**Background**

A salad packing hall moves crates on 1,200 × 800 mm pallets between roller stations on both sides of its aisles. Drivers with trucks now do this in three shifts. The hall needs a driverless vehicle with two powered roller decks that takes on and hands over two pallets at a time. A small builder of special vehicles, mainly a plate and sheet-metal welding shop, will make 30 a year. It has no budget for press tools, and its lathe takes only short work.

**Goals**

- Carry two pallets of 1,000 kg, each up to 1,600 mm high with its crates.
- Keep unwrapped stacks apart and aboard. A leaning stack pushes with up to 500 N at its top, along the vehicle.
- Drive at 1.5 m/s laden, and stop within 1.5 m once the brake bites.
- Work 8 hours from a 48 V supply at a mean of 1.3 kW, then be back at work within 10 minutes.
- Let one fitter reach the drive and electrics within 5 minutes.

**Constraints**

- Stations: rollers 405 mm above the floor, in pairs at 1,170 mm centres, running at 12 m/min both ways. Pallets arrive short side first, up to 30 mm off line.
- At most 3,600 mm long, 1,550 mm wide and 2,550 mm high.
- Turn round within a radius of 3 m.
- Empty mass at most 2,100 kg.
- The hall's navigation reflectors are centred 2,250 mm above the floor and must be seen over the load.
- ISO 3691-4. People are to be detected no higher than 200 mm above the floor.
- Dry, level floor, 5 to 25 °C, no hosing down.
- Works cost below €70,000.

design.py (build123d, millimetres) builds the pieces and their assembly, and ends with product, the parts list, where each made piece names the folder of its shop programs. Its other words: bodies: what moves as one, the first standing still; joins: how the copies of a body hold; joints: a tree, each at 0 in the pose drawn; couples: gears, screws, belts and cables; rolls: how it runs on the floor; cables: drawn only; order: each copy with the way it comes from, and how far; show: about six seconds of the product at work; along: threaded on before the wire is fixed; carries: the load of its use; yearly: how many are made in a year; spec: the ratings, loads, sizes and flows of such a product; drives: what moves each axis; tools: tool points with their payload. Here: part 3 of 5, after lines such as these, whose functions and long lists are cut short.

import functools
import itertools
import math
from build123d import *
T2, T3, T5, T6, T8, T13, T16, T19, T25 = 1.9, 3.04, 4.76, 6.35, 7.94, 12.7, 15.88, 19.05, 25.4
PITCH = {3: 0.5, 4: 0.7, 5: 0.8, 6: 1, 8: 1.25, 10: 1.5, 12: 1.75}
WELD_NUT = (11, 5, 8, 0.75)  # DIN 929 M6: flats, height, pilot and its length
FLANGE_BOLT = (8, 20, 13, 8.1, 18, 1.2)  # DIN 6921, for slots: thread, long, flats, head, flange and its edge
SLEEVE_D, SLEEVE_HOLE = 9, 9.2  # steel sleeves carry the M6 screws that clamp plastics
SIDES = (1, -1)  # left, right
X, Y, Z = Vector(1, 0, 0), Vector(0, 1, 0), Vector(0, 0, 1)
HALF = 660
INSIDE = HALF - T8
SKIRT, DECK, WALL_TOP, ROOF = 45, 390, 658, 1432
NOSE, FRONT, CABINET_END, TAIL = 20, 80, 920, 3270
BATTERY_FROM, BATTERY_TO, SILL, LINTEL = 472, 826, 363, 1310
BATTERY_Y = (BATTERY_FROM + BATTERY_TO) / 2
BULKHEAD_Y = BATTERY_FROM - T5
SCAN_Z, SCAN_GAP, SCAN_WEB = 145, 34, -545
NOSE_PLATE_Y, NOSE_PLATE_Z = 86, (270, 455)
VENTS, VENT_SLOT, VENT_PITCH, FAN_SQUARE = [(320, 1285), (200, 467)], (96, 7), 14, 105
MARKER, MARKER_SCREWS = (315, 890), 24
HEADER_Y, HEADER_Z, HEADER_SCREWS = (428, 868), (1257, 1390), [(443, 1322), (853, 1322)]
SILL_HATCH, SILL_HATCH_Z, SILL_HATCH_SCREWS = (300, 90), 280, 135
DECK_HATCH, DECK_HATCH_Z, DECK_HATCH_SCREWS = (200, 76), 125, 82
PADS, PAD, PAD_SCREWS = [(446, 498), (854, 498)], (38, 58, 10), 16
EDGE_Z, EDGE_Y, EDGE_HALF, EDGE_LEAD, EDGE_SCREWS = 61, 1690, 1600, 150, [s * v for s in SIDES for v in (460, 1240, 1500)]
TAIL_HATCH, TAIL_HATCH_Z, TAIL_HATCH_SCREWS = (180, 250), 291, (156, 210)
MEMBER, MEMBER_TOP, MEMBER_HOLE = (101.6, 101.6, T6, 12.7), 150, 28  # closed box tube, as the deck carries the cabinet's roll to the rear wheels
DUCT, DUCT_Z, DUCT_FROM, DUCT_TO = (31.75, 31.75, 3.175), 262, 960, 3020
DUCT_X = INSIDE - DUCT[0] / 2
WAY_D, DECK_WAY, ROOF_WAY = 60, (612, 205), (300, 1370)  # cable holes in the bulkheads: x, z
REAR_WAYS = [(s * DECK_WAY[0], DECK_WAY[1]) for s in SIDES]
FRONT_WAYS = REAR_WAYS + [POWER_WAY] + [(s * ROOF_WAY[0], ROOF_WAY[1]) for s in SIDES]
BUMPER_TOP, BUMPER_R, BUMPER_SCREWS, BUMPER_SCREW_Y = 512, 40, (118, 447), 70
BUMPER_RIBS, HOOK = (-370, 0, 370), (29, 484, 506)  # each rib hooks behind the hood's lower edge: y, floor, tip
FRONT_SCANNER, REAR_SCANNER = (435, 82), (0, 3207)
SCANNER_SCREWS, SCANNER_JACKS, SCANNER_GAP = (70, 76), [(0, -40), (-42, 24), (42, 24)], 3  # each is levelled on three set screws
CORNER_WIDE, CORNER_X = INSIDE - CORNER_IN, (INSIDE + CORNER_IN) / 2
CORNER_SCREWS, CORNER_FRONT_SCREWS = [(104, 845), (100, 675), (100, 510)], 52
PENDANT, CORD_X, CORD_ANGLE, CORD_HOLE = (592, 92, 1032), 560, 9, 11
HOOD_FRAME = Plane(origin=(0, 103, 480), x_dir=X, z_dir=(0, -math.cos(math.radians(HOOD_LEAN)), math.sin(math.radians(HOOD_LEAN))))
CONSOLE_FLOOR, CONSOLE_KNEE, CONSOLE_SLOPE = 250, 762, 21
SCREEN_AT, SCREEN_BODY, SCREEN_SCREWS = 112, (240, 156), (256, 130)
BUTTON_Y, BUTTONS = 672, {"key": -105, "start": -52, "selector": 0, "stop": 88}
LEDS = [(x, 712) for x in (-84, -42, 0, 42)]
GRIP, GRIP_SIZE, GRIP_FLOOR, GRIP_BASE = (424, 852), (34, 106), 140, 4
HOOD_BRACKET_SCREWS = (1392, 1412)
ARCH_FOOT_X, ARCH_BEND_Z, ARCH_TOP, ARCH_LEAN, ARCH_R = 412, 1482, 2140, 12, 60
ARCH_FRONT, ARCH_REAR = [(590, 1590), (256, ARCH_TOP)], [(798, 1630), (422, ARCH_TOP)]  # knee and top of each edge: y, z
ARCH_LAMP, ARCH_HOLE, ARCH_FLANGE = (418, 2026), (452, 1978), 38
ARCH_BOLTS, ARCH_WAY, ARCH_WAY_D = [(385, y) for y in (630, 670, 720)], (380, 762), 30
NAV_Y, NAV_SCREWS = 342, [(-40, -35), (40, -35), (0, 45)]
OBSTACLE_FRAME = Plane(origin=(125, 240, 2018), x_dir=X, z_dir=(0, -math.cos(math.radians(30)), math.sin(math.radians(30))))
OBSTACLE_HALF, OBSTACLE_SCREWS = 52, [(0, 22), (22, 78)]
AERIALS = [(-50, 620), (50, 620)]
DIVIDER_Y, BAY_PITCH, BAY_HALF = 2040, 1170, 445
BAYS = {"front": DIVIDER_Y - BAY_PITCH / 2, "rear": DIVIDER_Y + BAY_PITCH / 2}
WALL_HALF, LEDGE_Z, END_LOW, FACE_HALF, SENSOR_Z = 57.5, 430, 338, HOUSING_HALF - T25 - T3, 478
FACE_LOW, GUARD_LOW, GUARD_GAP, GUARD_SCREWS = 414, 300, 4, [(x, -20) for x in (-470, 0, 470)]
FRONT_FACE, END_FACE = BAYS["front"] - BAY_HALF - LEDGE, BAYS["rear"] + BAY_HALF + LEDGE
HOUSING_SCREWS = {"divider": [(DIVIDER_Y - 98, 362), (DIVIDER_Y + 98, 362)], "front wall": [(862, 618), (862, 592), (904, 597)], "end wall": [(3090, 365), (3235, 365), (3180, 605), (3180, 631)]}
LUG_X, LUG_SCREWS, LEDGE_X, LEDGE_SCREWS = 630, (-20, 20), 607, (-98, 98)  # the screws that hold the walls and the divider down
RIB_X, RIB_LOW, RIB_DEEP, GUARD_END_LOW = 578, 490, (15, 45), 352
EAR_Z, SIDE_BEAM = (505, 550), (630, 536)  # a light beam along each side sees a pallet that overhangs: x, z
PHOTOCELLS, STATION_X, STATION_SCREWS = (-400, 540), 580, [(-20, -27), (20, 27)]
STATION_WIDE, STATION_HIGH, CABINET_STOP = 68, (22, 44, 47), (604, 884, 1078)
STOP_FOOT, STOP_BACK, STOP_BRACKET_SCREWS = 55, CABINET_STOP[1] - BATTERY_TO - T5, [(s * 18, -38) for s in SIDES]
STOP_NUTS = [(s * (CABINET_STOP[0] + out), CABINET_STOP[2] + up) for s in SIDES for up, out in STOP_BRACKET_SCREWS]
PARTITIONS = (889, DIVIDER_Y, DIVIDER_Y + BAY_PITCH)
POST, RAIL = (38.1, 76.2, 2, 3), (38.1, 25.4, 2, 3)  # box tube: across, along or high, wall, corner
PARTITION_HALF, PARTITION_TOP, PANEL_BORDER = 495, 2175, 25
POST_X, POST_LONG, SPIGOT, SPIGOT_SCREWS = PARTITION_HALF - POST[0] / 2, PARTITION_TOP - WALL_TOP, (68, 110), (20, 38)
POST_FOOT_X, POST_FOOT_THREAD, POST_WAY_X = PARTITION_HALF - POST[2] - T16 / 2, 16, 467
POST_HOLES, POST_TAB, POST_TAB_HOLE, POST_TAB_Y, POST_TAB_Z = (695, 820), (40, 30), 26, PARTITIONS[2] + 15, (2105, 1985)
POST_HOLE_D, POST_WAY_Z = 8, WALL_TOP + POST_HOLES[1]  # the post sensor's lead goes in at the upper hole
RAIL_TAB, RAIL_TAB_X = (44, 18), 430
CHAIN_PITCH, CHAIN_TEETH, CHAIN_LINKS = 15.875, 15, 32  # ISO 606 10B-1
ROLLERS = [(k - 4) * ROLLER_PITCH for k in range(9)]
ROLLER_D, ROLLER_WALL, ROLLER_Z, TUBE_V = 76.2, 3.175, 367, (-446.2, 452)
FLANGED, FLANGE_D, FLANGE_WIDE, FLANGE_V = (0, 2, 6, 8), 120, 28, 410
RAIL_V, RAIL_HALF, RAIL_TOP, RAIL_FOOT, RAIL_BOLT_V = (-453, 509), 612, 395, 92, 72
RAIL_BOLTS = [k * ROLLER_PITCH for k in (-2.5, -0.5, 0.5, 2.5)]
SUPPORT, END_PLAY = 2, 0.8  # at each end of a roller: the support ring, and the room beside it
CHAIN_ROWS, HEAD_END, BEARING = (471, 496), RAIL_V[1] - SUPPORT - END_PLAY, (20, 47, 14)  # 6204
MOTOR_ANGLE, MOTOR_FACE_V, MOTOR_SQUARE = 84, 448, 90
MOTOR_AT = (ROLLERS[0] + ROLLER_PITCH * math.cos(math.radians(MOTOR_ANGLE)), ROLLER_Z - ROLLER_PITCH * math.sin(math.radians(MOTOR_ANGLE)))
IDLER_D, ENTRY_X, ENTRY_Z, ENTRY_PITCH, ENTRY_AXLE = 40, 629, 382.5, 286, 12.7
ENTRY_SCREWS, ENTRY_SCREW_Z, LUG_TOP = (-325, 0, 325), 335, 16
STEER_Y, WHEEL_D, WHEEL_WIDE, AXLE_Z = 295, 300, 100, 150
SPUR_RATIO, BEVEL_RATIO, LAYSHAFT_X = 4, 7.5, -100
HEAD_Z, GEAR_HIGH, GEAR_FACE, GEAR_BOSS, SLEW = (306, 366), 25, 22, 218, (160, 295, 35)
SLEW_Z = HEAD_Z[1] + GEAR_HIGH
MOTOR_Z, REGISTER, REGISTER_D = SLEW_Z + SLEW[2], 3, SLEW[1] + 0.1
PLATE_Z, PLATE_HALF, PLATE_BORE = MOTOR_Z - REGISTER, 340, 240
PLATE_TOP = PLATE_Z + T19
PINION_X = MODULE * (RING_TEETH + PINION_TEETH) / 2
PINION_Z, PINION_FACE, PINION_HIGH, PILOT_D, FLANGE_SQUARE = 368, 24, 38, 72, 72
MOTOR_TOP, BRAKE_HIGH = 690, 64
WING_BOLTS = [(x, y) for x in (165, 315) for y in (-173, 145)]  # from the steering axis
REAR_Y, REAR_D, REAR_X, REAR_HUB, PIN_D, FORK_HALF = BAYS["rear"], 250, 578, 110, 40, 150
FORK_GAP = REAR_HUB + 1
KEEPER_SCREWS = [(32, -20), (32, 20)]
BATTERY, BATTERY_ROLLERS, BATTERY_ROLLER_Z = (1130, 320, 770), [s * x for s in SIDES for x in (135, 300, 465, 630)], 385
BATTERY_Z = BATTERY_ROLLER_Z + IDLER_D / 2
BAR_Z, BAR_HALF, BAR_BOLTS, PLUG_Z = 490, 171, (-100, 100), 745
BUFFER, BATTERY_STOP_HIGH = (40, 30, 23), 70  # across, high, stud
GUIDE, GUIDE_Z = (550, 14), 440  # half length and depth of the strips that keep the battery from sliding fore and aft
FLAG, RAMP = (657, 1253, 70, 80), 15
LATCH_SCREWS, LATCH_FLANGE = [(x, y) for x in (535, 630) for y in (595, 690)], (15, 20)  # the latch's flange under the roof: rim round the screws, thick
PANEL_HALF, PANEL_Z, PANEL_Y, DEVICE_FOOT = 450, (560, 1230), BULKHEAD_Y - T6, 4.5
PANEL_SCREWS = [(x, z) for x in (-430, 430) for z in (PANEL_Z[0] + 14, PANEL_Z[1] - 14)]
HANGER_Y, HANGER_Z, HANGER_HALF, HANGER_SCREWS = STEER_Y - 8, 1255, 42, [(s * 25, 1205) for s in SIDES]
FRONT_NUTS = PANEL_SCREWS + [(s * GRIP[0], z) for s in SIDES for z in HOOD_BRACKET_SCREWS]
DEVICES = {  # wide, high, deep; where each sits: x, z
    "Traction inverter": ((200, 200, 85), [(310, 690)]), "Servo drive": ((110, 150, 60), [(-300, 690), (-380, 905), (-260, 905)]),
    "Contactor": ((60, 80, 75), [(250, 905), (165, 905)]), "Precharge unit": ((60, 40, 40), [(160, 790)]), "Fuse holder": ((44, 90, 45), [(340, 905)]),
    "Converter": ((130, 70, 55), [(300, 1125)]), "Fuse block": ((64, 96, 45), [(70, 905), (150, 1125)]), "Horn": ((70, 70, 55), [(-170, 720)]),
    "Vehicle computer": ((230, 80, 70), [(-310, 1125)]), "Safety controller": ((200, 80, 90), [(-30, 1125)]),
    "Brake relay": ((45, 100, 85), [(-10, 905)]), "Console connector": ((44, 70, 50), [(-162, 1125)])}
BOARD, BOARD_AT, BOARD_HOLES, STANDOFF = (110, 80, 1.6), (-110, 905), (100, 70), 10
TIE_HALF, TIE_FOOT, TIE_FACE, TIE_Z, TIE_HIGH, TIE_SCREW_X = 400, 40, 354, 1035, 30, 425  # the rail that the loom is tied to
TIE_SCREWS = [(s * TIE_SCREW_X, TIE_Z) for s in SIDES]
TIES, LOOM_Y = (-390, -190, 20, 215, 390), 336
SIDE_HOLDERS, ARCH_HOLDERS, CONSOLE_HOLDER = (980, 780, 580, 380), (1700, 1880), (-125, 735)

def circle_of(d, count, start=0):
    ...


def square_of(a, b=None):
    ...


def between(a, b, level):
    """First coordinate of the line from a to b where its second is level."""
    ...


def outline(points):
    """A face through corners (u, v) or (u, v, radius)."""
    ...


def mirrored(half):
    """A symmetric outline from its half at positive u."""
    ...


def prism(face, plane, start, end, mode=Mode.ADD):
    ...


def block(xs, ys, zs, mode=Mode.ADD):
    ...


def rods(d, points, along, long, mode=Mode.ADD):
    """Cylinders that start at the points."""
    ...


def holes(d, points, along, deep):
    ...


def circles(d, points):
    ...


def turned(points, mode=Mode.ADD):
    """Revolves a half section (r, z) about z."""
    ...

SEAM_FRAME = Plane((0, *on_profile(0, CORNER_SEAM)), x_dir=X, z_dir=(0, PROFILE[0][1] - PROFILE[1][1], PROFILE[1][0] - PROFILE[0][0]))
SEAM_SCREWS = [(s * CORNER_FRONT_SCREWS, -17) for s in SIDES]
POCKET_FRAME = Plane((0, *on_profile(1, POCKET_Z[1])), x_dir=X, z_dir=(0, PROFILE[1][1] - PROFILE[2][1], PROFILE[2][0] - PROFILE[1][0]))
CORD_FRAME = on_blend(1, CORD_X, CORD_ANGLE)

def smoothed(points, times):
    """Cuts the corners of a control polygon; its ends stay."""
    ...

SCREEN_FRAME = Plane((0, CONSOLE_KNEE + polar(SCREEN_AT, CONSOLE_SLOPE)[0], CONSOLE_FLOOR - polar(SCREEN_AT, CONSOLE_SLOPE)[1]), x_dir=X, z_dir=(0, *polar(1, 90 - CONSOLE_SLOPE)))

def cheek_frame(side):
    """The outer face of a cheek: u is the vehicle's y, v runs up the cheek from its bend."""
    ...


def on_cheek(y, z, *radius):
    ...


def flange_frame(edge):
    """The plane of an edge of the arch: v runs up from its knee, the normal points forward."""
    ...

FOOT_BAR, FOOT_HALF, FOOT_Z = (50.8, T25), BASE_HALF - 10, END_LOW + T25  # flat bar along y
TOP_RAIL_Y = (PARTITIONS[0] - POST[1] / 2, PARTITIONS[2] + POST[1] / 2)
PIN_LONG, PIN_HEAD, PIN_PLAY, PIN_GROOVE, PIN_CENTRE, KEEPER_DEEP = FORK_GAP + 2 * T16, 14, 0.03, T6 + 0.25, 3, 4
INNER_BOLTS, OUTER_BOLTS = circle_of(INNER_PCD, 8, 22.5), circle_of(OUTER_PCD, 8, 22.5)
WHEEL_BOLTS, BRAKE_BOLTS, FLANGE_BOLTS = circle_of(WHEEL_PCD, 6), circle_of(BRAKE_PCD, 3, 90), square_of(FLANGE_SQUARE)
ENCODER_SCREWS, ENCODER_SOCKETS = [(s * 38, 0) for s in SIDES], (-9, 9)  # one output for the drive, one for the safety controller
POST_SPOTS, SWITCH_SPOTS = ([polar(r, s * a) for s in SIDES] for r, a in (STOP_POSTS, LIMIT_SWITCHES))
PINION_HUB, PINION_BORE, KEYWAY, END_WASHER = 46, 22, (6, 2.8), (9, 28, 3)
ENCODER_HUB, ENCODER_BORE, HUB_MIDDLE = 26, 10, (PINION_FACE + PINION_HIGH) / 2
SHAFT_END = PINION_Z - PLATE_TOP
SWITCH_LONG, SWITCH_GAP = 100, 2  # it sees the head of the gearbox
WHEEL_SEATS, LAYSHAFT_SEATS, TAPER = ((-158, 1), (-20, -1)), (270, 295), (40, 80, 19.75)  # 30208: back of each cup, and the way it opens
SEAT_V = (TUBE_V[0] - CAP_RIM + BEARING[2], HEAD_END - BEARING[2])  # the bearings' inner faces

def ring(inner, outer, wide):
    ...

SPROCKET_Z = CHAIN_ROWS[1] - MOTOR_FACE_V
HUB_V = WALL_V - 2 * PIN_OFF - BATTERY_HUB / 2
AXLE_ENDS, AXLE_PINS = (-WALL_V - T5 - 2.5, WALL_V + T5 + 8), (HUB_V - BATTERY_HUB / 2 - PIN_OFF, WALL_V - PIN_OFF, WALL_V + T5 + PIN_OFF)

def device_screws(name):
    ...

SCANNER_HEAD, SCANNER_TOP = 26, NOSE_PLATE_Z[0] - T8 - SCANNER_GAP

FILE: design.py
def make_navigation_scanner():
    with BuildPart() as base:
        with BuildSketch():
            RectangleRounded(106, 116, 14)
        extrude(amount=84)
        chamfer(base.edges().group_by(Axis.Z)[-1], 6)
        rods(92, [(0, 0, 84)], Z, 6)
        holes(6, NAV_SCREWS, Z, 12)
    return base.part


def make_navigation_window():
    with BuildPart() as window:
        turned([(0, 90), (43, 90), (43, 131), (0, 131)])
    return window.part


def make_navigation_cap():
    with BuildPart() as cap:
        turned([(0, 131), (53, 131), (53, 136, 3), (0, 140)])
        rods(4, [(*p, 84) for p in circle_of(98, 4, 45)], Z, 47)  # pillars
    return cap.part


def make_obstacle_scanner():
    with BuildPart() as body:
        with BuildSketch():
            RectangleRounded(2 * OBSTACLE_HALF, 104, 12)
        extrude(amount=92)
        for s in SIDES:
            holes(6, [(s * OBSTACLE_HALF, *p) for p in OBSTACLE_SCREWS], X * -s, 12)
    return body.part


def make_obstacle_scanner_window():
    with BuildPart() as head:
        turned([(0, 92), (48, 92), (48, 100), (35, 104), (43, 136), (43, 147, 5), (0, 147)])
    return head.part


def sleeve(long):
    with BuildPart() as part:
        turned([(3.2, 0), (SLEEVE_D / 2, 0), (SLEEVE_D / 2, long), (3.2, long)])
    return part.part


def make_pad_sleeve():
    return sleeve(PAD[2])


def make_grip_sleeve():
    return sleeve(GRIP_BASE)


def grommet(d, low, high, lip=4):
    r = d / 2
    with BuildPart() as part:
        turned([(r - lip, low - 3), (r + lip, low - 3), (r + lip, low), (r, low), (r, high), (r + 1, high), (r - 1, high + 3), (r - lip, high + 3)])
    return part.part


def make_grommet():
    return grommet(ARCH_WAY_D, -T8, T3)


def make_bulkhead_grommet():
    return grommet(WAY_D, 0, T5)


def make_cord_grip():
    return grommet(CORD_HOLE, 0, T2, 2.5)


def make_post_grommet():
    return grommet(POST_HOLE_D, 0, POST[2], 1.9)


def make_aerial():
    with BuildPart() as aerial:
        turned([(0, -9), (4, -9), (4, 0), (12, 0), (12, 14), (8, 20), (6.5, 146, 4), (0, 146)])
    return aerial.part


def control(collar, high, deep=44, d=22):
    """A panel device: its collar seats on z = 0 and its threaded body points to -z."""
    turned([(0, -deep), (d / 2 - 1, -deep), (d / 2 - 1, -14), (d / 2, -14), (d / 2, 0), (collar / 2, 0), (collar / 2, high, min(1.2, high / 3)), (0, high)])


def make_signal_lamp():
    with BuildPart() as lamp:
        control(60, 6)
    return lamp.part


def make_signal_lamp_lens():
    with BuildPart() as lens:
        turned([(0, 6), (28, 6), (28, 24, 12), (0, 28)])
    return lens.part


def make_start_button():
    with BuildPart() as button:
        control(29.5, 8)
        rods(22, [(0, 0, 8)], Z, 3)
    return button.part


def make_selector():
    with BuildPart() as selector:
        control(29.5, 8)
        block((-3.5, 3.5), (-13, 13), (8, 24))
    return selector.part


def make_key_switch():
    with BuildPart() as switch:
        control(29.5, 12)
        prism(outline([(-4, 12), (4, 12), (4, 18), (10, 22, 2), (10, 38, 5), (-10, 38, 5), (-10, 22, 2), (-4, 18)]), Plane.YZ, -1, 1)
    return switch.part


def make_stop_button():
    with BuildPart() as button:
        control(29.5, 11)
        rods(56, [(0, 0, 0)], Z, 1.5)
    return button.part


def make_stop_button_head():
    with BuildPart() as head:
        turned([(0, 0), (9, 0), (9, 9), (20, 9, 1.5), (20, 28, 9), (0, 28)])
    return head.part


def make_stop_station_head():
    with BuildPart() as head:
        turned([(0, 0), (9, 0), (9, 4), (20, 4, 1.5), (20, 21, 9), (0, 21)])
    return head.part


def make_status_lamp():
    with BuildPart() as lamp:
        control(11, 3, 22, 8)
    return lamp.part


def make_photocell():
    with BuildPart() as cell:
        control(13, 3, 40, 8)
    return cell.part


def make_side_beam():
    return make_photocell()


def make_post_sensor():
    with BuildPart() as sensor:
        control(24, 20, 22, 8)
    return sensor.part


def make_reflector():
    with BuildPart() as disc:
        turned([(0, -14), (4, -14), (4, 0), (12, 0), (12, 2), (36, 2), (36, 9, 2), (0, 9)])
    return disc.part


def make_stop_station_base():
    with BuildPart() as base:
        with BuildSketch():
            RectangleRounded(STATION_WIDE, STATION_WIDE, 5)
        extrude(amount=STATION_HIGH[0])
        holes(4, STATION_SCREWS, Z, 12)
    return base.part


def make_stop_station_lid():
    with BuildPart() as lid:
        with BuildSketch(Plane.XY.offset(STATION_HIGH[0])):
            RectangleRounded(STATION_WIDE, STATION_WIDE, 5)
        extrude(amount=STATION_HIGH[1] - STATION_HIGH[0])
        fillet(lid.edges().group_by(Axis.Z)[-1], 2)
        rods(29.5, [(0, 0, STATION_HIGH[1])], Z, STATION_HIGH[2] - STATION_HIGH[1])
    return lid.part


def make_screen():
    with BuildPart() as screen:
        with BuildSketch():
            RectangleRounded(272, 186, 6)
        extrude(amount=9)
        block((-SCREEN_BODY[0] / 2, SCREEN_BODY[0] / 2), (-SCREEN_BODY[1] / 2, SCREEN_BODY[1] / 2), (-42, 0))
        block((-111.5, 111.5), (-69.5, 69.5), (8, 9), Mode.SUBTRACT)
        holes(4, square_of(*SCREEN_SCREWS), Z, 7.5)
    return screen.part


def make_screen_glass():
    with BuildPart() as glass:
        block((-110, 110), (-68, 68), (8, 9))
    return glass.part


def make_pendant():
    with BuildPart() as case:
        prism(outline(mirrored([(29.7, 0, 3), (29.7, 76, 10), (47, 98, 10), (50, 154, 14)])), Plane.XZ, -24, 26.7)
        chamfer(case.faces().sort_by(Axis.Y)[0].edges(), 2.5)
        rods(26, [(0, -26.7, 112)], -Y, 8)  # direction knob
        block((-4, 4), (-50, -34), (100, 124))
        rods(12, [(0, -26.7, 40)], -Y, 12)  # thumb stick
        rods(26, [(0, -38, 40)], -Y, 14)
    return case.part


def make_pendant_face():
    with BuildPart() as face:
        with BuildSketch(Plane.XZ.offset(26.7)):
            add(outline(mirrored([(34, 96, 6), (40, 144, 8)])))
            with Locations((0, 75)):
                RectangleRounded(42, 30, 4)
            with Locations((0, 93)):
                Rectangle(8, 8)
            circles(27, [(0, 112)])
        extrude(amount=1)
    return face.part


def make_pendant_gland():
    with BuildPart() as gland:
        turned([(0, 154), (17, 154), (17, 166, 3), (0, 166)])
    return gland.part


CORD_WAY = [(592, 92, 1202), (592, 92, 1228), (630, 104, 1232), (656, 104, 1190), (656, 82, 1020), (654, 66, 860), (648, 62, 775), (600, 62, 748), (556, 62, 795), (556, 64, 900), *[CORD_FRAME.from_local_coords((0, 0, v)) for v in (38, 7.5)]]


def make_pendant_cord():
    """The coiled cord, each turn drawn as a solid disc."""
    way = Edge.make_spline([Vector(p) for p in smoothed([Vector(p) for p in CORD_WAY], 1)])
    turns = round(way.length / 7)
    with BuildPart() as coil:
        turned([(0, -3.6), (7, -3.6), (10, -1), (10, 1), (7, 3.6), (0, 3.6)])
    return Part(Compound([coil.part.solid().moved(Plane(way @ (k / turns), z_dir=way % (k / turns)).location) for k in range(turns + 1)]).wrapped)


# ---------------------------------------------------------------- screws and nuts

@functools.cache
def screw(standard, d, long):
    with BuildPart() as part:
        rods(d, [(0, 0, 0)], -Z, long)
        chamfer(part.edges().sort_by(Axis.Z)[0], 0.1 * d if d < 6 else 0.6)
        if standard == "ISO4017":
            with BuildSketch():
                RegularPolygon(1.5 * d / 2, 6, major_radius=False)
            extrude(amount=0.625 * d)
            return part.part
        if standard == "ISO4762":
            wide, high, key_size = {3: (5.5, 3, 2.5), 6: (10, 6, 5), 8: (13, 8, 6), 10: (16, 10, 8), 12: (18, 12, 10)}[d]
            rods(wide, [(0, 0, 0)], Z, high)
        elif standard == "ISO7380":
            wide, high, key_size = {4: (7.6, 2.2, 2.5), 5: (9.5, 2.75, 3), 6: (10.5, 3.3, 4), 8: (14, 4.4, 5)}[d]
            turned([(0, 0), (wide / 2, 0), (wide / 2, 0.6 * high, 0.55 * high), (0.24 * wide, high), (0, high)])
        else:
            high, key_size = 0, d / 2
        with BuildSketch(Plane.XY.offset(high)):
            RegularPolygon(key_size / 2, 6, major_radius=False)
        extrude(amount=-0.35 * d, mode=Mode.SUBTRACT)
    return part.part


def make_flange_bolt():
    d, long, flats, high, flange, edge = FLANGE_BOLT
    with BuildPart() as bolt:
        rods(d, [(0, 0, 0)], -Z, long)
        chamfer(bolt.edges().sort_by(Axis.Z)[0], 0.6)
        turned([(0, 0), (flange / 2, 0), (flange / 2, edge), (flats / 2 - 0.5, 2 * edge), (0, 2 * edge)])
        with BuildSketch():
            RegularPolygon(flats / 2, 6, major_radius=False)
        extrude(amount=high)
    return bolt.part


def nut(d, flats, high):
    with BuildPart() as part:
        with BuildSketch():
            RegularPolygon(flats / 2, 6, major_radius=False)
            circles(d, [(0, 0)])
        extrude(amount=high)
    return part.part


def make_nut():
    return nut(8, 13, 6.8)


def make_thin_nut():
    return nut(8, 13, 4)


def make_switch_nut():
    return nut(12, 18, 6)


def make_panel_nut():
    return nut(22, 27, 5)


def make_weld_nut_m6():
    flats, high, pilot, deep = WELD_NUT
    with BuildPart() as part:
        add(nut(6, flats, high))
        add(Pos(0, 0, -deep) * ring(6, pilot, deep))
    return part.part


# ---------------------------------------------------------------- where the copies stand

PLACES = {}  # piece: [(tag, location)]
# Screws that go into steel are fitted with thread lock.
SCREWS = {f"{kind} M{d}x{long}": (standard, d, long) for kind, standard, sizes in (
    ("Button screw", "ISO7380", [(4, 8), (4, 16), (5, 8), (5, 10), (6, 10), (6, 12), (6, 16), (6, 20), (8, 12), (8, 16), (8, 20)]), ("Cap screw", "ISO4762", [(3, 6), (6, 75), (8, 16), (8, 20), (10, 90), (12, 35)]),
    ("Hexagon screw", "ISO4017", [(12, 25)]), ("Set screw", "ISO4026", [(5, 10), (6, 12)])) for d, long in sizes}
HOME, OVER = Location(), Rot(0, 180, 0)


def at(origin, z=Z, x=None):
    return Plane(Vector(origin), x_dir=x, z_dir=z).location


def on_side(s, y, z, out=0):
    """On the outer face of a side plate, upright."""
    return at((s * (HALF + out), y, z), X * s, Y * s)


def about(s, y=0):
    """The left side as drawn, the right side turned half round."""
    return Location((0, y, 0), (0, 0, 90 - 90 * s))


def place(pieces, tag, *spots):
    for piece in pieces.split(", "):
        PLACES.setdefault(piece, []).extend((tag, spot) for spot in spots)


def fasten(kind, tag, frame, points, z=0, way=Z):
    """Screws whose heads bear at the points (u, v) at height z of a frame."""
    place(kind, tag, *[frame * at((*p, z)[:3], way) for p in points])


def names(pieces, *tags):
    return [f"{piece}-{k}" for piece in pieces.split(", ") for k, (tag, _) in enumerate(PLACES[piece], 1) if not tags or tag in tags]


def tagged(*tags):
    return names(", ".join(PLACES), *tags)


def spots(piece):
    return [spot for _, spot in PLACES[piece]]


SIDE_NAMES = {1: "left", -1: "right"}
HOOD, STEER = HOOD_FRAME.location, Pos(0, STEER_Y, 0)

# Chassis
place("Front bulkhead", "chassis", Pos(0, BATTERY_FROM, 0))
place("Rear bulkhead", "chassis", Pos(0, BATTERY_TO, 0))
place("Roof", "chassis", Pos(0, 0, ROOF))
place("Nose plate", "chassis", Pos(0, NOSE_PLATE_Y, 0))
place("Tail plate", "chassis", Pos(0, TAIL, 0))
place("Tail hatch", "tail", at((0, TAIL, TAIL_HATCH_Z), Y, -X))
fasten("Button screw M6x10", "tail", spots("Tail hatch")[0], square_of(*TAIL_HATCH_SCREWS), T3)
place("Weld nut M6", "front", *[at((x, BATTERY_FROM, z), Y, X) for x, z in FRONT_NUTS])

place("Weld nut M6", "rear", *[at((x, BATTERY_TO, z), -Y, X) for x, z in STOP_NUTS])
for tag, s, y, ways in (("front", -1, BULKHEAD_Y, FRONT_WAYS), ("rear", 1, BATTERY_TO, REAR_WAYS)):
    place("Battery guide", tag, about(-s, y + T5 * (s < 0)) * Pos(0, 0, GUIDE_Z))
    place("Bulkhead grommet", "chassis", *[at((x, y, z), Y) for x, z in ways])
place("Left corner panel", "left", Pos(CORNER_X, 0, 0))
place("Right corner panel", "right", Pos(-CORNER_X, 0, 0))
place("Pendant pocket", "left", POCKET_FRAME.location)
place("Pendant cradle, Pendant, Pendant face, Pendant gland", "pendant", Pos(*PENDANT))
place("Pendant cord", "pendant", HOME)
place("Bumper", "bumper", HOME)
place("Cord grip", "pendant", CORD_FRAME.location * OVER)
place("Scan baffle", "bumper", Pos(0, 0, SCAN_Z - SCAN_GAP / 2), Pos(0, 0, SKIRT + 4) * OVER)
place("Bumper rib", "bumper", *[Pos(x, 0, 0) for x in BUMPER_RIBS])
for tag, spot in (("front", FRONT_SCANNER), ("rear", REAR_SCANNER)):
    shelf = Pos(*spot, NOSE_PLATE_Z[0])
    place("Scanner shelf", tag, shelf)
    place("Safety scanner", tag, Pos(*spot, SCANNER_TOP))
    place("Safety scanner window", tag, Pos(*spot, SCAN_Z))
    fasten("Set screw M6x12", "scanners", Pos(*spot, SCANNER_TOP), SCANNER_JACKS, 12)
    fasten("Button screw M6x20", "scanners", shelf, square_of(*SCANNER_SCREWS))


def stop_station(tag, spot, plate=T8):
    place("Stop station base, Stop station lid", tag, spot)
    place("Stop station head", tag, spot * Pos(0, 0, STATION_HIGH[2]))
    fasten("Button screw M4x16", tag, spot, STATION_SCREWS, -plate, -Z)


for s, side in SIDE_NAMES.items():
    place("Side plate", side, Pos(s * (HALF - T8 / 2), 0, 0))
    place("Axle member", side, at((0, REAR_Y + s * (FORK_HALF + MEMBER[0] / 2), MEMBER_TOP - MEMBER[1] / 2), X, -Y))
    place("Drive wing", side, STEER * Location((0, 0, PLATE_TOP + T13 / 2), (0, 90 - 90 * s, 0)))
    fasten("Cap screw M12x35", "wings", STEER, [(s * x, y) for x, y in WING_BOLTS], PLATE_TOP + T13)
    place("Bundle holder", side, *[at((s * INSIDE, LOOM_Y, z), X * -s, Y) for z in SIDE_HOLDERS])
    place("Cable duct", side, at((s * DUCT_X, (DUCT_FROM + DUCT_TO) / 2, DUCT_Z), -Y, X))
    place("Hood bracket", side, Pos(s * GRIP[0], 0, 0))
    fasten("Button screw M6x16", "hood brackets", at((s * GRIP[0], BULKHEAD_Y - T6, 0), -Y, X), [(0, z) for z in HOOD_BRACKET_SCREWS])
    stop = at((s * CABINET_STOP[0], *CABINET_STOP[1:]), X * s, Y)
    place("Stop bracket", side + " stop", stop)
    stop_station(side + " stop", stop, T5)
    fasten("Button screw M6x16", "stops", stop, [(T5 - STOP_BACK, *p) for p in STOP_BRACKET_SCREWS], way=X)
    # covers, lamps and contact edges
    place("Header cover", side, Pos(s * (HALF + T3 / 2), 0, 0))
    place("Button screw M8x12", "covers", *[on_side(s, *p, T3) for p in HEADER_SCREWS])
    for piece, y, z, half in [("Sill hatch", BATTERY_Y, SILL_HATCH_Z, SILL_HATCH_SCREWS)] + [("Deck hatch", y, DECK_HATCH_Z, DECK_HATCH_SCREWS) for y in BAYS.values()]:
        place(piece, side, on_side(s, y, z))
        fasten("Button screw M6x12", "covers", on_side(s, y, z), [(-half, 0), (half, 0)], T3)
    for p in PADS:
        place("Docking pad", side, on_side(s, *p))
        fasten("Pad sleeve", side, on_side(s, *p), [(0, -PAD_SCREWS), (0, PAD_SCREWS)])
        fasten("Button screw M6x16", "covers", on_side(s, *p), [(0, -PAD_SCREWS), (0, PAD_SCREWS)], PAD[2])
    place("Marker lamp", side, on_side(s, *MARKER))
    fasten("Button screw M4x16", "covers", on_side(s, *MARKER), [(-MARKER_SCREWS, 0), (MARKER_SCREWS, 0)], 8)
    for p, level in zip(VENTS, ("upper", "lower")):
        place("Fan", level, on_side(s, *p, -T8) * OVER)
        fasten("Button screw M4x16", "fans", on_side(s, *p), square_of(FAN_SQUARE))
    place("Edge rail, Edge rubber", side, about(s, EDGE_Y) * Pos(HALF, 0, EDGE_Z))
    fasten("Button screw M6x16", "edges", about(s, EDGE_Y), [(INSIDE, v) for v in EDGE_SCREWS], EDGE_Z, -X)
    # bumper and corner panels
    place("Bumper ledge", side, Location((0, 0, BUMPER_TOP - T3 / 2), (0, 90 - 90 * s, 0)))
    place("Bumper tab", side, *[at((s * (HALF - T3 - T13 / 2), BUMPER_SCREW_Y, z), X, Y) for z in BUMPER_SCREWS])
    place("Button screw M6x12", "bumper", *[on_side(s, BUMPER_SCREW_Y, z) for z in BUMPER_SCREWS])
    place("Lower corner panel", side, Pos(s * CORNER_X, 0, 0))
    place("Corner rib", side, Pos(s * (INSIDE - T8 / 2), 0, 0))
    place("Seam strip", side, Pos(s * CORNER_X, 0, 0) * SEAM_FRAME.offset(-T2).location)
    fasten("Button screw M6x10", "corners", Pos(s * CORNER_X, 0, 0) * SEAM_FRAME.location, SEAM_SCREWS)
    place("Button screw M6x16", "corners", *[on_side(s, *p) for p in CORNER_SCREWS])
    # rear wheel: local z points inward
    hub = at((s * REAR_X, REAR_Y, REAR_D / 2), X * -s, Z)
    place("Fork cheek", side, *[hub * Pos(0, 0, k * (FORK_GAP + T16) / 2) for k in SIDES])
    place("Fork bridge", side, *[hub * Pos(0, k * (FORK_HALF - T8 / 2), 0) for k in SIDES])
    place("Rear wheel centre, Rear wheel tread", side + " wheel", hub)
    place("Rear wheel bearings", side, hub)
    place("Axle pin, Keeper plate", side, hub * Pos(0, 0, PIN_LONG / 2))
    fasten("Cap screw M8x20", "keepers", hub, KEEPER_SCREWS, PIN_LONG / 2 + T6)

# Hood and console
place("Hood, Console floor, Console wall", "hood", HOOD)
place("Screen, Screen glass", "hood", HOOD * SCREEN_FRAME.location)
fasten("Button screw M4x8", "hood", HOOD * SCREEN_FRAME.location, square_of(*SCREEN_SCREWS), -T2, -Z)
for s, side in SIDE_NAMES.items():
    place(side.title() + " grip", "hood", HOOD * Pos(s * GRIP[0], GRIP[1], 0))
    fasten("Grip sleeve", "grips", HOOD, [(s * GRIP[0], GRIP[1])], GRIP_FLOOR)
    fasten("Button screw M6x12", "grips", HOOD, [(s * GRIP[0], GRIP[1])], GRIP_FLOOR + GRIP_BASE)
for piece, x in zip(("Key switch", "Start button", "Selector", "Stop button"), BUTTONS.values()):
    place(piece, "hood", HOOD * Pos(x, BUTTON_Y, CONSOLE_FLOOR))
    fasten("Panel nut", "hood", HOOD, [(x, BUTTON_Y)], CONSOLE_FLOOR - T2, -Z)
place("Stop button head", "hood", HOOD * Pos(BUTTONS["stop"], BUTTON_Y, CONSOLE_FLOOR + 11))
place("Bundle holder", "hood", HOOD * at((*CONSOLE_HOLDER, CONSOLE_FLOOR - T2), -Z, Y))
fasten("Status lamp", "hood", HOOD, LEDS, CONSOLE_FLOOR)
fasten("Thin nut", "hood", HOOD, LEDS, CONSOLE_FLOOR - T2, -Z)

# Arch
place("Arch skin, Left arch foot, Right arch foot", "arch", HOME)
place("Arch front flange", "arch", flange_frame(ARCH_FRONT).location)
place("Arch rear flange", "arch", flange_frame(ARCH_REAR).offset(T3).location)
place("Navigation scanner, Navigation window, Navigation cap", "arch", Pos(0, NAV_Y, ARCH_TOP))
fasten("Button screw M6x12", "navigation", Pos(0, NAV_Y, ARCH_TOP), NAV_SCREWS, -T3, -Z)
place("Obstacle scanner, Obstacle scanner window", "arch", OBSTACLE_FRAME.location)
LAMP = cheek_frame(1).from_local_coords(on_cheek(*ARCH_LAMP))
ARCH_RUN = [(775, 1625), (480, 2030)]  # cables climb the strip behind a cheek's window: y, z


def inside_cheek(s, z, off=0):
    """A point on that strip, so far off the sheet."""
    p = cheek_frame(1).from_local_coords((*on_cheek(between(*ARCH_RUN, z), z), -T3 - off))
    return Vector(s * p.X, p.Y, p.Z)


for s in SIDES:
    place("Sensor cheek", "arch", Pos(OBSTACLE_FRAME.origin.X + s * (OBSTACLE_HALF + T3 / 2), 0, 0))
    fasten("Button screw M6x12", "obstacle", OBSTACLE_FRAME.location, [(s * (OBSTACLE_HALF + T3), *p) for p in OBSTACLE_SCREWS], way=X * s)
    lamp = at((s * LAMP.X, LAMP.Y, LAMP.Z), cheek_frame(s).z_dir * s)
    place("Signal lamp, Signal lamp lens", "arch", lamp)
    fasten("Panel nut", "arch", lamp, [(0, 0)], -T3, -Z)
    inward, climb = cheek_frame(s).z_dir * -s, inside_cheek(s, ARCH_RUN[1][1]) - inside_cheek(s, ARCH_RUN[0][1])
    place("Cable holder", "arch", *[at(inside_cheek(s, z), inward, climb.cross(inward)) for z in ARCH_HOLDERS])
    fasten("Button screw M8x12", "arch", HOME, [(s * x, y) for x, y in ARCH_BOLTS], ROOF + T3)
fasten("Aerial", "roof", HOME, AERIALS, ROOF)
fasten("Grommet", "roof", HOME, [(s * ARCH_WAY[0], ARCH_WAY[1]) for s in SIDES], ROOF)

# Deck housings and partitions
HOUSINGS = dict(zip(("front wall", "divider", "end wall"), PARTITIONS))
for tag, y in HOUSINGS.items():
    place(tag.capitalize() + " top", tag, Pos(0, y, WALL_TOP))
    place("Partition bar", tag, *[at((0, y, z), X, Z) for z in (WALL_TOP + POST[0] / 2, PARTITION_TOP - POST[0] / 2)])
    for s, side in SIDE_NAMES.items():
        place("Button screw M8x16", "housings", *[on_side(s, *p) for p in HOUSING_SCREWS[tag]])
        place("Post", tag, about(s, y) * Pos(POST_X, 0, WALL_TOP))
        place("Partition panel", tag, at((0, y + s * POST[1] / 2, WALL_TOP + POST_LONG / 2), Y * s, X))
        for piece, t, owner, screws, z, up in (("Post foot", T16, tag, tag + " posts", WALL_TOP, 1), ("Spigot", T8, side + " rail", "rails", PARTITION_TOP, -1)):
            seat = about(s, y) * at((PARTITION_HALF - POST[2] - t / 2, 0, z), X, Y * up)
            place(piece, owner, seat)
            fasten("Button screw M8x12", screws, seat, [(k * SPIGOT_SCREWS[0], SPIGOT_SCREWS[1]) for k in SIDES], t / 2 + POST[2])
        fasten("Flange bolt M8x20", tag + " feet", about(s, y), [(POST_FOOT_X, k * SPIGOT_SCREWS[0]) for k in SIDES], WALL_TOP - T8, -Z)
        if tag != "front wall":
            stop_station(tag, Pos(s * STATION_X, y, WALL_TOP))
        if tag != "divider":
            place(tag.capitalize() + " cheek", f"{tag} {side}", Pos(s * (INSIDE - T8 / 2), 0, 0))
            place("Housing lug", f"{tag} {side}", about(s, y) * Pos(LUG_X, 0, WALL_TOP - T8))
            fasten("Button screw M8x16", "lugs", about(s, y), [(LUG_X, v) for v in LUG_SCREWS], WALL_TOP)
place("Rail tab", "front wall", *[Pos(s * RAIL_TAB_X, TOP_RAIL_Y[0] + POST[3], PARTITION_TOP) for s in SIDES])
place("Post tab", "end wall", *[at((PARTITION_HALF, POST_TAB_Y, z), way, X) for z, way in zip(POST_TAB_Z, (Z, -Y))])
place("Post grommet", "end wall", at((PARTITION_HALF, PARTITIONS[2], POST_WAY_Z), -X))
fasten("Post sensor", "end wall", spots("Post tab")[1], [(POST_TAB_HOLE, 0)])
fasten("Thin nut", "post sensor", spots("Post tab")[1], [(POST_TAB_HOLE, 0)], -T3, -Z)
for s, side in SIDE_NAMES.items():
    place("Top rail", side + " rail", at((s * POST_X, TOP_RAIL_Y[0], PARTITION_TOP + RAIL[1] / 2), Y, X))
    place("Divider end", "divider", Pos(s * (FACE_HALF + T3 / 2), DIVIDER_Y, 0))
    place("Divider lug", "divider", *[about(s, DIVIDER_Y) * Pos(LEDGE_X, v, END_LOW) for v in LEDGE_SCREWS])
    place("Divider foot", "divider " + side, Pos(s * (INSIDE - T25 / 2), DIVIDER_Y, FOOT_Z))
    place("Divider ledge", "divider " + side, about(s, DIVIDER_Y) * Pos(LEDGE_X, 0, END_LOW))
    fasten("Button screw M8x16", "lugs", about(s, DIVIDER_Y), [(LEDGE_X, v) for v in LEDGE_SCREWS], END_LOW + T8)
    wall, wall_y = ("end wall", END_FACE) if s > 0 else ("front wall", FRONT_FACE)
    for piece, sensor, lock, tag, face in (("Divider face", "Reflector", "Nut", "divider", about(s, DIVIDER_Y - s * WALL_HALF)), ("Wall face", "Photocell", "Thin nut", wall, about(s, wall_y))):
        place(piece, tag, face)
        fasten(sensor, tag, face, [(s * x, 0) for x in PHOTOCELLS], SENSOR_Z, -Y)
        fasten(lock, tag, face, [(s * x, T3) for x in PHOTOCELLS], SENSOR_Z, Y)
        place("Guard tab", tag, *[face * Pos(*p, LEDGE_Z - T3) for p in GUARD_SCREWS])
        place("Chain guard", f"{piece.lower()} guard {s}", face)
        place("Guard end", f"{piece.lower()} guard {s}", *[face * Pos(k * (FACE_HALF - 1 - T3 / 2), 0, 0) for k in SIDES])
        fasten("Button screw M6x10", "guards", face, GUARD_SCREWS, LEDGE_Z)
    place("Wall rib", wall, *[face * Pos(k * RIB_X, 0, 0) for k in SIDES])
    fasten("Side beam", "side beams", face, [(k * SIDE_BEAM[0], 0) for k in SIDES], SIDE_BEAM[1], -Y)
    fasten("Thin nut", "side beams", face, [(k * SIDE_BEAM[0], T3) for k in SIDES], SIDE_BEAM[1], Y)

# Steered drive
AXLE = STEER * at((0, 0, AXLE_Z), X, Y)
place("Drive plate", "chassis", STEER * Pos(0, 0, PLATE_Z))
place("Slewing ring outer", "chassis", STEER * Pos(0, 0, SLEW_Z))
place("Slewing ring inner", "swivel", STEER * Pos(0, 0, SLEW_Z))
place("Ring gear", "swivel", STEER * Pos(0, 0, HEAD_Z[1]))
place("Gearbox housing", "swivel", STEER)
place("Wheel bearing cup", "swivel", *[AXLE * at((0, 0, z), Z * way) for z, way in WHEEL_SEATS])
place("Wheel seal", "swivel", AXLE * Pos(0, 0, -14))
place("Layshaft bearing", "swivel", *[STEER * Pos(LAYSHAFT_X, 0, z) for z in LAYSHAFT_SEATS])
place("Traction stator", "swivel", STEER * Pos(0, 0, MOTOR_Z))
place("Brake body", "swivel", STEER * Pos(0, 0, MOTOR_TOP))
place("Traction encoder", "swivel", STEER * Pos(0, 0, MOTOR_TOP + BRAKE_HIGH))
fasten("Cap screw M10x90", "swivel", STEER, INNER_BOLTS, MOTOR_Z + 15)
fasten("Cap screw M6x75", "swivel", STEER, BRAKE_BOLTS, MOTOR_TOP + BRAKE_HIGH)
fasten("Button screw M4x16", "swivel", STEER, ENCODER_SCREWS, MOTOR_TOP + BRAKE_HIGH + 8)
place("Wheel shaft, Drive wheel rim, Drive wheel tyre", "drive wheel", AXLE)
place("Wheel bearing cone", "drive wheel", *spots("Wheel bearing cup"))
fasten("Hexagon screw M12x25", "drive wheel", AXLE, WHEEL_BOLTS, 24)
place("Layshaft", "layshaft", STEER * Pos(LAYSHAFT_X, 0, 0))
place("Traction rotor", "rotor", STEER * Pos(0, 0, MOTOR_Z))
place("Input pinion", "rotor", STEER)
place("Brake disc", "rotor", STEER * Pos(0, 0, MOTOR_TOP))
fasten("Cap screw M12x35", "slewing ring", STEER, OUTER_BOLTS, PLATE_TOP)
place("Stop post", "chassis", *[STEER * Pos(*p, PLATE_TOP) for p in POST_SPOTS])
fasten("Limit switch", "chassis", STEER, SWITCH_SPOTS, HEAD_Z[1] + SWITCH_GAP)
fasten("Switch nut", "chassis", STEER, SWITCH_SPOTS, PLATE_TOP)
for s, unit, gear in ((1, "Steering gearmotor", "Steering pinion"), (-1, "Steering encoder", "Encoder pinion")):
    flange = STEER * Pos(s * PINION_X, 0, PLATE_TOP)
    place(unit, "chassis", flange)
    place(unit + " shaft", gear.lower(), flange)
    place(gear, gear.lower(), flange * Pos(0, 0, SHAFT_END))
    fasten("Cap screw M8x20", "steering", flange, FLANGE_BOLTS, 10)
fasten("Spring pin", "encoder pinion", spots("Encoder pinion")[0], [(0, 0)], HUB_MIDDLE, -X)
fasten("Set screw M6x12", "steering pinion", spots("Steering pinion")[0], [(0.01 - PINION_BORE / 2 - 12, 0)], HUB_MIDDLE, -X)
fasten("End washer", "steering pinion", spots("Steering pinion")[0], [(0, 0)], 0, -Z)
fasten("Cap screw M8x20", "steering pinion", spots("Steering pinion")[0], [(0, 0)], -END_WASHER[2], -Z)
place("Pinion key", "steering pinion", STEER * Pos(PINION_X + PINION_BORE / 2 - 3.5, 0, PINION_Z + PINION_HIGH / 2))

# Conveyors: a roller's frame has z toward the tail and y down
IDLERS = {}  # tag: a point of its axis, which runs along y
for bay, y in BAYS.items():
    for s, v in zip((-1, 1), RAIL_V):
        place("Conveyor rail", bay, about(s, y + v))
        place("Deck member", bay, about(s, y + v) * at((0, MEMBER_HOLE - RAIL_BOLT_V, MEMBER_TOP - MEMBER[1] / 2), X, -Y))
        fasten("Cap screw M8x16", bay + " rails", about(s, y + v), [(x, -RAIL_BOLT_V) for x in RAIL_BOLTS], MEMBER_TOP + T5)
        fasten("Hexagon screw M12x25", f"{bay} {s}", about(s, y + v), [(x, T5) for x in ROLLERS], ROLLER_Z, Y)
    place("Chain tray", bay, Pos(0, y + RAIL_V[1], 0))
    for k, x in enumerate(ROLLERS):
        tag, axis = f"{bay} roller {k + 1}", at((x, y, ROLLER_Z), Y, X)
        bearings = [axis * Pos(0, 0, SEAT_V[0] - BEARING[2]), axis * Pos(0, 0, SEAT_V[1])]
        place("Roller shaft", tag + " shaft", axis)
        place("Bearing inner ring", tag + " shaft", *bearings)
        place("Support ring", tag + " shaft", axis * Pos(0, 0, RAIL_V[0]), axis * Pos(0, 0, RAIL_V[1] - SUPPORT))
        place("Bearing outer ring", tag, *bearings)
        place("Roller tube", tag, axis)
        place("Roller cap", tag, bearings[0] * OVER)
        place("Sprocket head", tag, axis * Rot(0, 0, k % 2 * 180 / CHAIN_TEETH))
        if k in FLANGED:
            place("Guide flange", tag, *[axis * at((0, 0, s * (FLANGE_V + FLANGE_WIDE)), Z * -s) for s in SIDES])
        if k == 0:
            place("Chain", bay, axis * Rot(0, 0, MOTOR_ANGLE) * Location((0, 0, CHAIN_ROWS[1]), (180, 0, 0)))
        if k < len(ROLLERS) - 1:
            place("Chain", bay, axis * Location((0, 0, CHAIN_ROWS[k % 2]), (k % 2 * 180, 0, 0)))
    flange = at((MOTOR_AT[0], y + MOTOR_FACE_V, MOTOR_AT[1]), Y, X)
    shaft = flange * Rot(0, 0, MOTOR_ANGLE)
    sprocket = shaft * Pos(0, 0, SPROCKET_Z) * OVER
    place("Motor bracket, Conveyor gearmotor", bay, flange)
    fasten("Flange bolt M8x20", bay + " motor", flange, square_of(MOTOR_SQUARE - 14, MOTOR_SQUARE), -10, -Z)
    place("Conveyor gearmotor shaft", bay + " sprocket", shaft)
    place("Motor sprocket", bay + " sprocket", sprocket)
    place("Sprocket key", bay + " sprocket", sprocket * Pos(8.5, 0, 10))
    fasten("Set screw M6x12", bay + " sprocket", sprocket, [(-24.49, 0)], 17, -X)
    for s, side in SIDE_NAMES.items():
        tag, edge = f"{bay} {side} entry", about(s, y)
        lugs = [edge * at((ENTRY_X, (k - 1.5) * ENTRY_PITCH, ENTRY_Z), -Y, X) for k in range(4)]
        place("Entry bar", tag, edge * Pos(INSIDE, 0, ENTRY_SCREW_Z))
        place("Entry lug", tag, *lugs)
        place("Set screw M5x10", tag, *[lug * at((0, ENTRY_AXLE / 2 + 10, 0), Y) for lug in lugs])
        place("Entry axle", tag, edge * at((ENTRY_X, 0, ENTRY_Z), Y))
        fasten("Button screw M8x16", "entries", edge, [(HALF, v) for v in ENTRY_SCREWS], ENTRY_SCREW_Z, X)
        for k in (1, 2, 3):
            IDLERS[f"{tag} {k}"] = (s * ENTRY_X, y + (k - 2) * ENTRY_PITCH, ENTRY_Z)
            place("Entry roller", f"{tag} {k}", at(IDLERS[f"{tag} {k}"], Y))

# Battery
for k, x in enumerate(BATTERY_ROLLERS, 1):
    IDLERS[f"battery roller {k}"] = (x, BATTERY_Y, BATTERY_ROLLER_Z)
    place("Battery roller", f"battery roller {k}", at((x, BATTERY_Y + HUB_V, BATTERY_ROLLER_Z), Y))
    place("Battery roller axle", "battery", at((x, BATTERY_Y, BATTERY_ROLLER_Z), Y, Z))
fasten("Spring pin", "battery", HOME, [(x, BATTERY_Y + v) for x in BATTERY_ROLLERS for v in AXLE_PINS], BATTERY_ROLLER_Z)
place("Battery", "battery", Pos(0, BATTERY_Y, BATTERY_Z))
place("Battery catch", "battery", Pos(BATTERY[0] / 2, BATTERY_Y, BATTERY_Z + BATTERY[2]))
PLUG = at((BATTERY[0] / 2, BATTERY_Y, PLUG_Z), X, Y)
place("Battery plug, Battery plug handle", "battery", PLUG)
fasten("Button screw M6x16", "plug", PLUG, [(s * 26, 0) for s in SIDES], 8)
place("Battery latch", "battery", HOME)
place("Latch bolt", "latch bolt", HOME)
fasten("Button screw M8x20", "latch", HOME, LATCH_SCREWS, ROOF)
place("Latch guard", "battery", on_side(1, *FLAG[:2], -T8 - T3))
fasten("Button screw M6x12", "covers", on_side(1, *FLAG[:2]), [(0, s * 20) for s in SIDES], -T8)
place("Battery bar", "battery", at((BATTERY[0] / 2, BATTERY_Y, BAR_Z), X, Y))
fasten("Button screw M8x16", "bar", spots("Battery bar")[0], [(v, 0) for v in BAR_BOLTS], T3)
place("Battery stop", "chassis", at((-BATTERY[0] / 2 - BUFFER[1], BATTERY_Y, BAR_Z), X, Y))
fasten("Buffer stud, Buffer", "chassis", spots("Battery stop")[0], [(v, 0) for v in BAR_BOLTS])

# Electrical plate: its frame has x across, y up and z toward the nose
PANEL = at((0, PANEL_Y, 0), -Y, X)
place("Electrical plate", "panel", Pos(0, PANEL_Y, 0))
fasten("Button screw M6x16", "panel", PANEL, PANEL_SCREWS)
place("Cable hanger, Tie rail", "panel", HOME)
place("Cable clamp", "panel", at((0, HANGER_Y, HANGER_Z), -Z, X))
place("Cable tie", "panel", *[Pos(x, 0, TIE_Z) for x in TIES])
fasten("Button screw M5x8", "panel", PANEL, TIE_SCREWS, T3)
fasten("Button screw M5x10", "panel", PANEL, HANGER_SCREWS, T5)
for piece, (_, seats) in DEVICES.items():
    for seat in seats:
        place(piece, "panel", PANEL * Pos(*seat))
        fasten("Button screw M5x10", "panel", PANEL * Pos(*seat), device_screws(piece), DEVICE_FOOT)
place("Brake board", "panel", PANEL * Pos(*BOARD_AT, STANDOFF))
fasten("Standoff", "panel", PANEL * Pos(*BOARD_AT), square_of(*BOARD_HOLES))
fasten("Cap screw M3x6", "panel", PANEL * Pos(*BOARD_AT), square_of(*BOARD_HOLES), STANDOFF + BOARD[2])

# ---------------------------------------------------------------- parts list

STEEL, PLATE, BAR, GEAR = "mild steel S235", "structural steel S355", "steel C45", "alloy steel 42CrMo4"
YELLOW, GREEN, BLACK, ZINC = "#e6b410 paint", "#3aa043 paint", "#18181a paint", "zinc steel"
DARK, GREY, RED, SIGNAL = "black plastic", "#8c9094 paint", "#d8321e plastic", "#f2c400 plastic"
MADE = {
    (PLATE, YELLOW): "Side plate, Drive plate, Drive wing, Fork cheek, Fork bridge, Nose plate",
    (STEEL, YELLOW): "Front bulkhead, Rear bulkhead, Roof, Tail plate, Scanner shelf, Deck member, Axle member, Cable duct, Bumper tab, Hood bracket, Stop bracket, Header cover, Sill hatch, Deck hatch, "
                     "Lower corner panel, Corner rib, Seam strip, Left corner panel, Right corner panel, Pendant pocket, Pendant cradle, Latch guard, Divider face, Wall face, Divider top, End wall top, "
                     "Front wall top, Divider end, Divider foot, End wall cheek, Front wall cheek, Spigot, Conveyor rail, Motor bracket, Entry bar, Entry lug, Chain guard, Guard tab, Battery guide, Cable hanger, "
                     "Tail hatch, Battery stop, Housing lug, Wall rib, Divider ledge, Divider lug, Guard end, Chain tray, Tie rail",
    (STEEL, GREEN): "Bumper, Bumper ledge, Bumper rib, Arch skin, Arch front flange, Arch rear flange, Left arch foot, Right arch foot, Sensor cheek, Post, Partition bar, Top rail, Post tab, Rail tab",
    (STEEL, BLACK): "Console floor, Console wall, Battery bar, Scan baffle",
    (STEEL, ZINC): "Roller tube, Roller cap, Guide flange, Roller shaft, Entry axle, Keeper plate, Post foot, Battery roller axle",
    (BAR, "steel"): "Axle pin, Stop post", (BAR, "blackened steel"): "Encoder pinion", (GEAR, "blackened steel"): "Ring gear, Steering pinion",
    ("acetal (POM)", DARK): "Docking pad", ("PA12", DARK): "Left grip, Right grip",
    ("ABS", GREEN): "Hood", ("aluminium 5052-H32", YELLOW): "Partition panel", ("aluminium 5052-H32", "aluminium"): "Electrical plate", ("FR4", "green"): "Brake board"}


def tapped(d, points, way, deep, male=False, pitch=None):
    return [{"male": male, "d": d, "pitch": pitch or PITCH[d], "from": tuple(Vector(p)), "to": tuple(Vector(p) + way * deep)} for p in points]


def stud(d, long, pitch=None):
    return tapped(d, [(0, 0, 0)], -Z, long, True, pitch)


def unit(name, *parts):
    """The pieces of one bought article: piece, material, finish, grams and threads."""
    return {piece: {"bought": name, "material": material, "finish": finish, "grams": grams, **({"threads": more[0]} if more else {})} for piece, material, finish, grams, *more in parts}


ALLOY, IRON, PLASTIC, PU = "aluminium A380", "cast iron", "PC-ABS", "TPU"
COLLAR = stud(22, 14, 1)
BOUGHT = {
    **{piece: {"bought": f"{standard} M{d}x{long}", "finish": ZINC} for piece, (standard, d, long) in SCREWS.items()},
    "Nut": {"bought": "ISO4032 M8"}, "Thin nut": {"bought": "ISO4035 M8x1"}, "Switch nut": {"bought": "ISO4035 M12x1"},
    **unit("hex flange bolt M8 x 20, class 8.8, zinc plated, DIN 6921", ("Flange bolt M8x20", "bolt steel 23MnB4", ZINC, 17.1, stud(*FLANGE_BOLT[:2]))),
    **unit("hexagon weld nut DIN 929, M6", ("Weld nut M6", STEEL, YELLOW, 3, tapped(6, [(0, 0, 5)], -Z, 5.75))),
    **unit("washer DIN 440 R, 9 x 28 x 3, zinc plated", ("End washer", STEEL, ZINC, 13)),
    **unit("slotted spring pin ISO 8752 3 x 24, heavy duty", ("Spring pin", "spring steel", "steel", 0.8)),
    **unit("supporting ring DIN 988 S, 20 x 28 x 2", ("Support ring", "spring steel", "steel", 4.7)),
    "Bearing inner ring": {"bought": "BEARING 6204"}, "Bearing outer ring": {"bought": "BEARING 6204"},  # 2RS, C3
    **unit("brass board standoff M3 x 10, male and female", ("Standoff", "brass C360", "brass", 2, stud(3, 5) + tapped(3, [(0, 0, STANDOFF)], -Z, 7))),
    **unit("spacer sleeve 9 x 6.4 x 10, zinc plated", ("Pad sleeve", STEEL, ZINC, 2.5)),
    **unit("spacer sleeve 9 x 6.4 x 4, zinc plated", ("Grip sleeve", STEEL, ZINC, 1)),
    **unit("feather key DIN 6885 A, 6 x 6 x 28", ("Pinion key", BAR, "steel", 7.5)),
    **unit("feather key DIN 6885 A, 8 x 7 x 25", ("Sprocket key", BAR, "steel", 10)),
    # steered drive and wheels
    **unit("crossed roller slewing ring 160 x 295 x 35, sealed, with grease nipple", ("Slewing ring inner", "bearing steel 100Cr6", "steel", 5200),
           ("Slewing ring outer", "bearing steel 100Cr6", "steel", 7000, tapped(12, [(*p, SLEW[2]) for p in OUTER_BOLTS], -Z, SLEW[2]))),
    **unit("spur and bevel wheel gearbox 30:1, 700 N m, 2000 kg wheel load, oil bath",
           ("Gearbox housing", IRON, GREY, 27000, tapped(10, [(*p, HEAD_Z[1]) for p in INNER_BOLTS], -Z, 19)), ("Wheel shaft", GEAR, "steel", 7400, tapped(12, [(*p, 12) for p in WHEEL_BOLTS], -Z, 16)),
           ("Layshaft", GEAR, "steel", 4200), ("Input pinion", GEAR, "steel", 190), ("Wheel bearing cup", "bearing steel 100Cr6", "steel", 170), ("Wheel bearing cone", "bearing steel 100Cr6", "steel", 260),
           ("Layshaft bearing", "bearing steel 100Cr6", "steel", 120), ("Wheel seal", "rubber NBR", "black rubber", 25)),
    **unit("drive wheel 300 x 100, antistatic polyurethane 93 Shore A on cast iron, 2200 kg", ("Drive wheel rim", IRON, GREY, 8400), ("Drive wheel tyre", PU, "#7a4a20 plastic", 2800)),
    **unit("load wheel 250 x 100, polyurethane 93 Shore A, two sealed 6208 ball bearings, 2000 kg", ("Rear wheel centre", IRON, GREY, 11000), ("Rear wheel tread", PU, "#7a4a20 plastic", 1300),
           ("Rear wheel bearings", "bearing steel 100Cr6", "steel", 1200)),
    **unit("AC induction traction motor 48 V 2.5 kW, 8 N m rated, 20 N m peak, 3300 rpm", ("Traction stator", "electrical steel M400-50A", BLACK, 19000, tapped(6, [(*p, MOTOR_TOP - MOTOR_Z) for p in BRAKE_BOLTS], -Z, 15)),
           ("Traction rotor", "electrical steel M400-50A", "steel", 9000)),
    **unit("spring-applied brake, size 12 with the reduced spring set, 23 N m, 24 V, bore 25, 148 x 63.9, flange",
           ("Brake body", STEEL, BLACK, 5200, tapped(4, [(*p, BRAKE_HIGH) for p in ENCODER_SCREWS], -Z, 12)), ("Brake disc", STEEL, "steel", 600)),
    **unit("hollow shaft safety encoder 58 mm, PL d, two separate outputs of 1024 periods, 24 V", ("Traction encoder", ALLOY, "aluminium", 280)),

    **unit("servo gearmotor 48 V 400 W with encoder, planetary 50:1, 55 N m rated, 110 N m peak", ("Steering gearmotor", ALLOY, BLACK, 5600),
           ("Steering gearmotor shaft", GEAR, "steel", 450, tapped(8, [(0, 0, SHAFT_END)], Z, 19))),
    **unit("multiturn absolute safety encoder 58 mm with bearing flange and cross-drilled shaft, PL d, two separate outputs, 24 V", ("Steering encoder", ALLOY, "aluminium", 700), ("Steering encoder shaft", "stainless steel 303", "steel", 90)),
    **unit("inductive proximity switch M12 x 1, long barrel, 4 mm, 24 V", ("Limit switch", "stainless steel 303", "steel", 55, tapped(12, [(0, 0, 0)], Z, SWITCH_LONG - 8, True, 1))),
    # conveyors
    **unit("servo gearmotor 48 V 400 W with encoder and 2.5 N m brake, planetary 60:1, 68 N m rated, 140 N m peak", ("Conveyor gearmotor", ALLOY, BLACK, 6200), ("Conveyor gearmotor shaft", GEAR, "steel", 700)),
    **unit("sprocket 10B-1, 15 teeth, bore 25, keyway 8", ("Motor sprocket", BAR, "steel", 602, tapped(6, [(-28.5, 0, 17)], X, 16))),
    **unit("weld-in double sprocket head 10B-1, 15 teeth, for 76 mm conveyor roller, 6204 seat", ("Sprocket head", STEEL, ZINC, 1300)),
    **unit("roller chain 10B-1, 32 links, with connecting link", ("Chain", BAR, "blackened steel", 480)),
    **unit("idler roller 40 x 277, ball bearings, bore 12.7, zinc plated", ("Entry roller", STEEL, ZINC, 750)),
    # battery
    **unit("idler roller 40 x 344, ball bearings, bore 15.9, zinc plated", ("Battery roller", STEEL, ZINC, 880)),
    **unit("rubber buffer 40 x 30 with one M8 stud", ("Buffer stud", STEEL, ZINC, 28, stud(8, BUFFER[2])), ("Buffer", "rubber NR", "black rubber", 40)),
    **unit("lead-acid traction battery 48 V 280 Ah in steel tray",
           ("Battery", STEEL, BLACK, 448000, tapped(8, [(BATTERY[0] / 2, y, BAR_Z - BATTERY_Z) for y in BAR_BOLTS], -X, 20)
            + tapped(6, [(BATTERY[0] / 2, s * 26, PLUG_Z - BATTERY_Z) for s in SIDES], -X, 14)), ("Battery catch", STEEL, "steel", 2000)),
    **unit("battery connector pair DIN 43589, 160 A, with handle", ("Battery plug", "PA6-GF30", DARK, 650), ("Battery plug handle", "PA6-GF30", DARK, 90)),
    **unit("bolt latch with four-hole flange, hand release and monitoring switch, 24 V",
           ("Battery latch", ALLOY, "aluminium", 3400, tapped(8, [(*p, ROOF - T8) for p in LATCH_SCREWS], -Z, 14) + tapped(6, [(INSIDE - T3, FLAG[0], FLAG[1] + s * 20) for s in SIDES], -X, 13)),
           ("Latch bolt", "stainless steel 304", "steel", 280)),
    # controls
    **unit("AC traction inverter 48 V 150 A, CANopen, 24 V logic supply, safe torque off", ("Traction inverter", ALLOY, BLACK, 3600)),
    **unit("servo drive 48 V 12 A, 30 A peak, fused, CANopen, two encoder inputs, 24 V logic supply, safe torque off", ("Servo drive", ALLOY, BLACK, 750)),
    **unit("DC contactor 200 A, coil 24 V, with mirror contact", ("Contactor", "PBT-GF30", DARK, 550)),
    **unit("precharge unit 48 V: relay with 24 V coil, and 10 ohm 50 W resistor", ("Precharge unit", ALLOY, "aluminium", 160)),
    **unit("safety relay 24 V, two force-guided contacts in series, 6 A DC, with feedback contact, PL e", ("Brake relay", PLASTIC, SIGNAL, 260)),
    **unit("keyed 37-pole connector pair with surface housing and locking lever", ("Console connector", ALLOY, GREY, 240)),
    **unit("fuse holder with 160 A main fuse and 15 A control fuse", ("Fuse holder", "PBT-GF30", DARK, 250)),
    **unit("blade fuse block 58 V 100 A, 6 ways, with negative bus", ("Fuse block", "PBT-GF30", DARK, 220)),
    **unit("warning horn 24 V 3 W, 95 dB", ("Horn", PLASTIC, DARK, 180)),
    **unit("isolated DC-DC converter 48 V to 24 V, 400 W, with remote on input", ("Converter", ALLOY, "aluminium", 700)),
    **unit("vehicle computer 24 V 25 W with CAN, Ethernet and WLAN", ("Vehicle computer", ALLOY, "aluminium", 1600)),
    **unit("safety controller 24 V 8 W, PL e, with speed and angle monitor, 24 ports", ("Safety controller", PLASTIC, SIGNAL, 900)),
    **unit("case fan 119 x 119 x 25 with M4 inserts, 24 V 4 W, 135 m3/h", ("Fan", "PBT-GF30", DARK, 160, tapped(4, square_of(FAN_SQUARE), Z, 25))),
    **unit("LED marker lamp 24 V 1 W, amber", ("Marker lamp", "PC", "#d2691e plastic", 20)),
    **unit("LED signal lamp 60 mm, 24 V 2 W, green, 22 mm fixing", ("Signal lamp", PLASTIC, "#2e9e55 plastic", 70, COLLAR), ("Signal lamp lens", "PC", "#b8ffe0 plastic", 20)),
    **unit("LED indicator 8 mm, 24 V", ("Status lamp", "brass C360", "#30d0a0 plastic", 6, stud(8, 14, 1))),
    **unit("pressure-sensitive safety edge 3200 mm on aluminium rail, 8k2", ("Edge rail", "aluminium 6063-T6", "aluminium", 1500, tapped(6, [(0, v, 0) for v in EDGE_SCREWS], X, 9)),
           ("Edge rubber", "rubber EPDM", "#3c3c40 rubber", 1500)),
    **unit("safety laser scanner 270 degrees, 24 V 8 W", ("Safety scanner", ALLOY, "#f2c400 paint", 1000, tapped(6, square_of(*SCANNER_SCREWS), -Z, 12)), ("Safety scanner window", "PC", DARK, 200)),
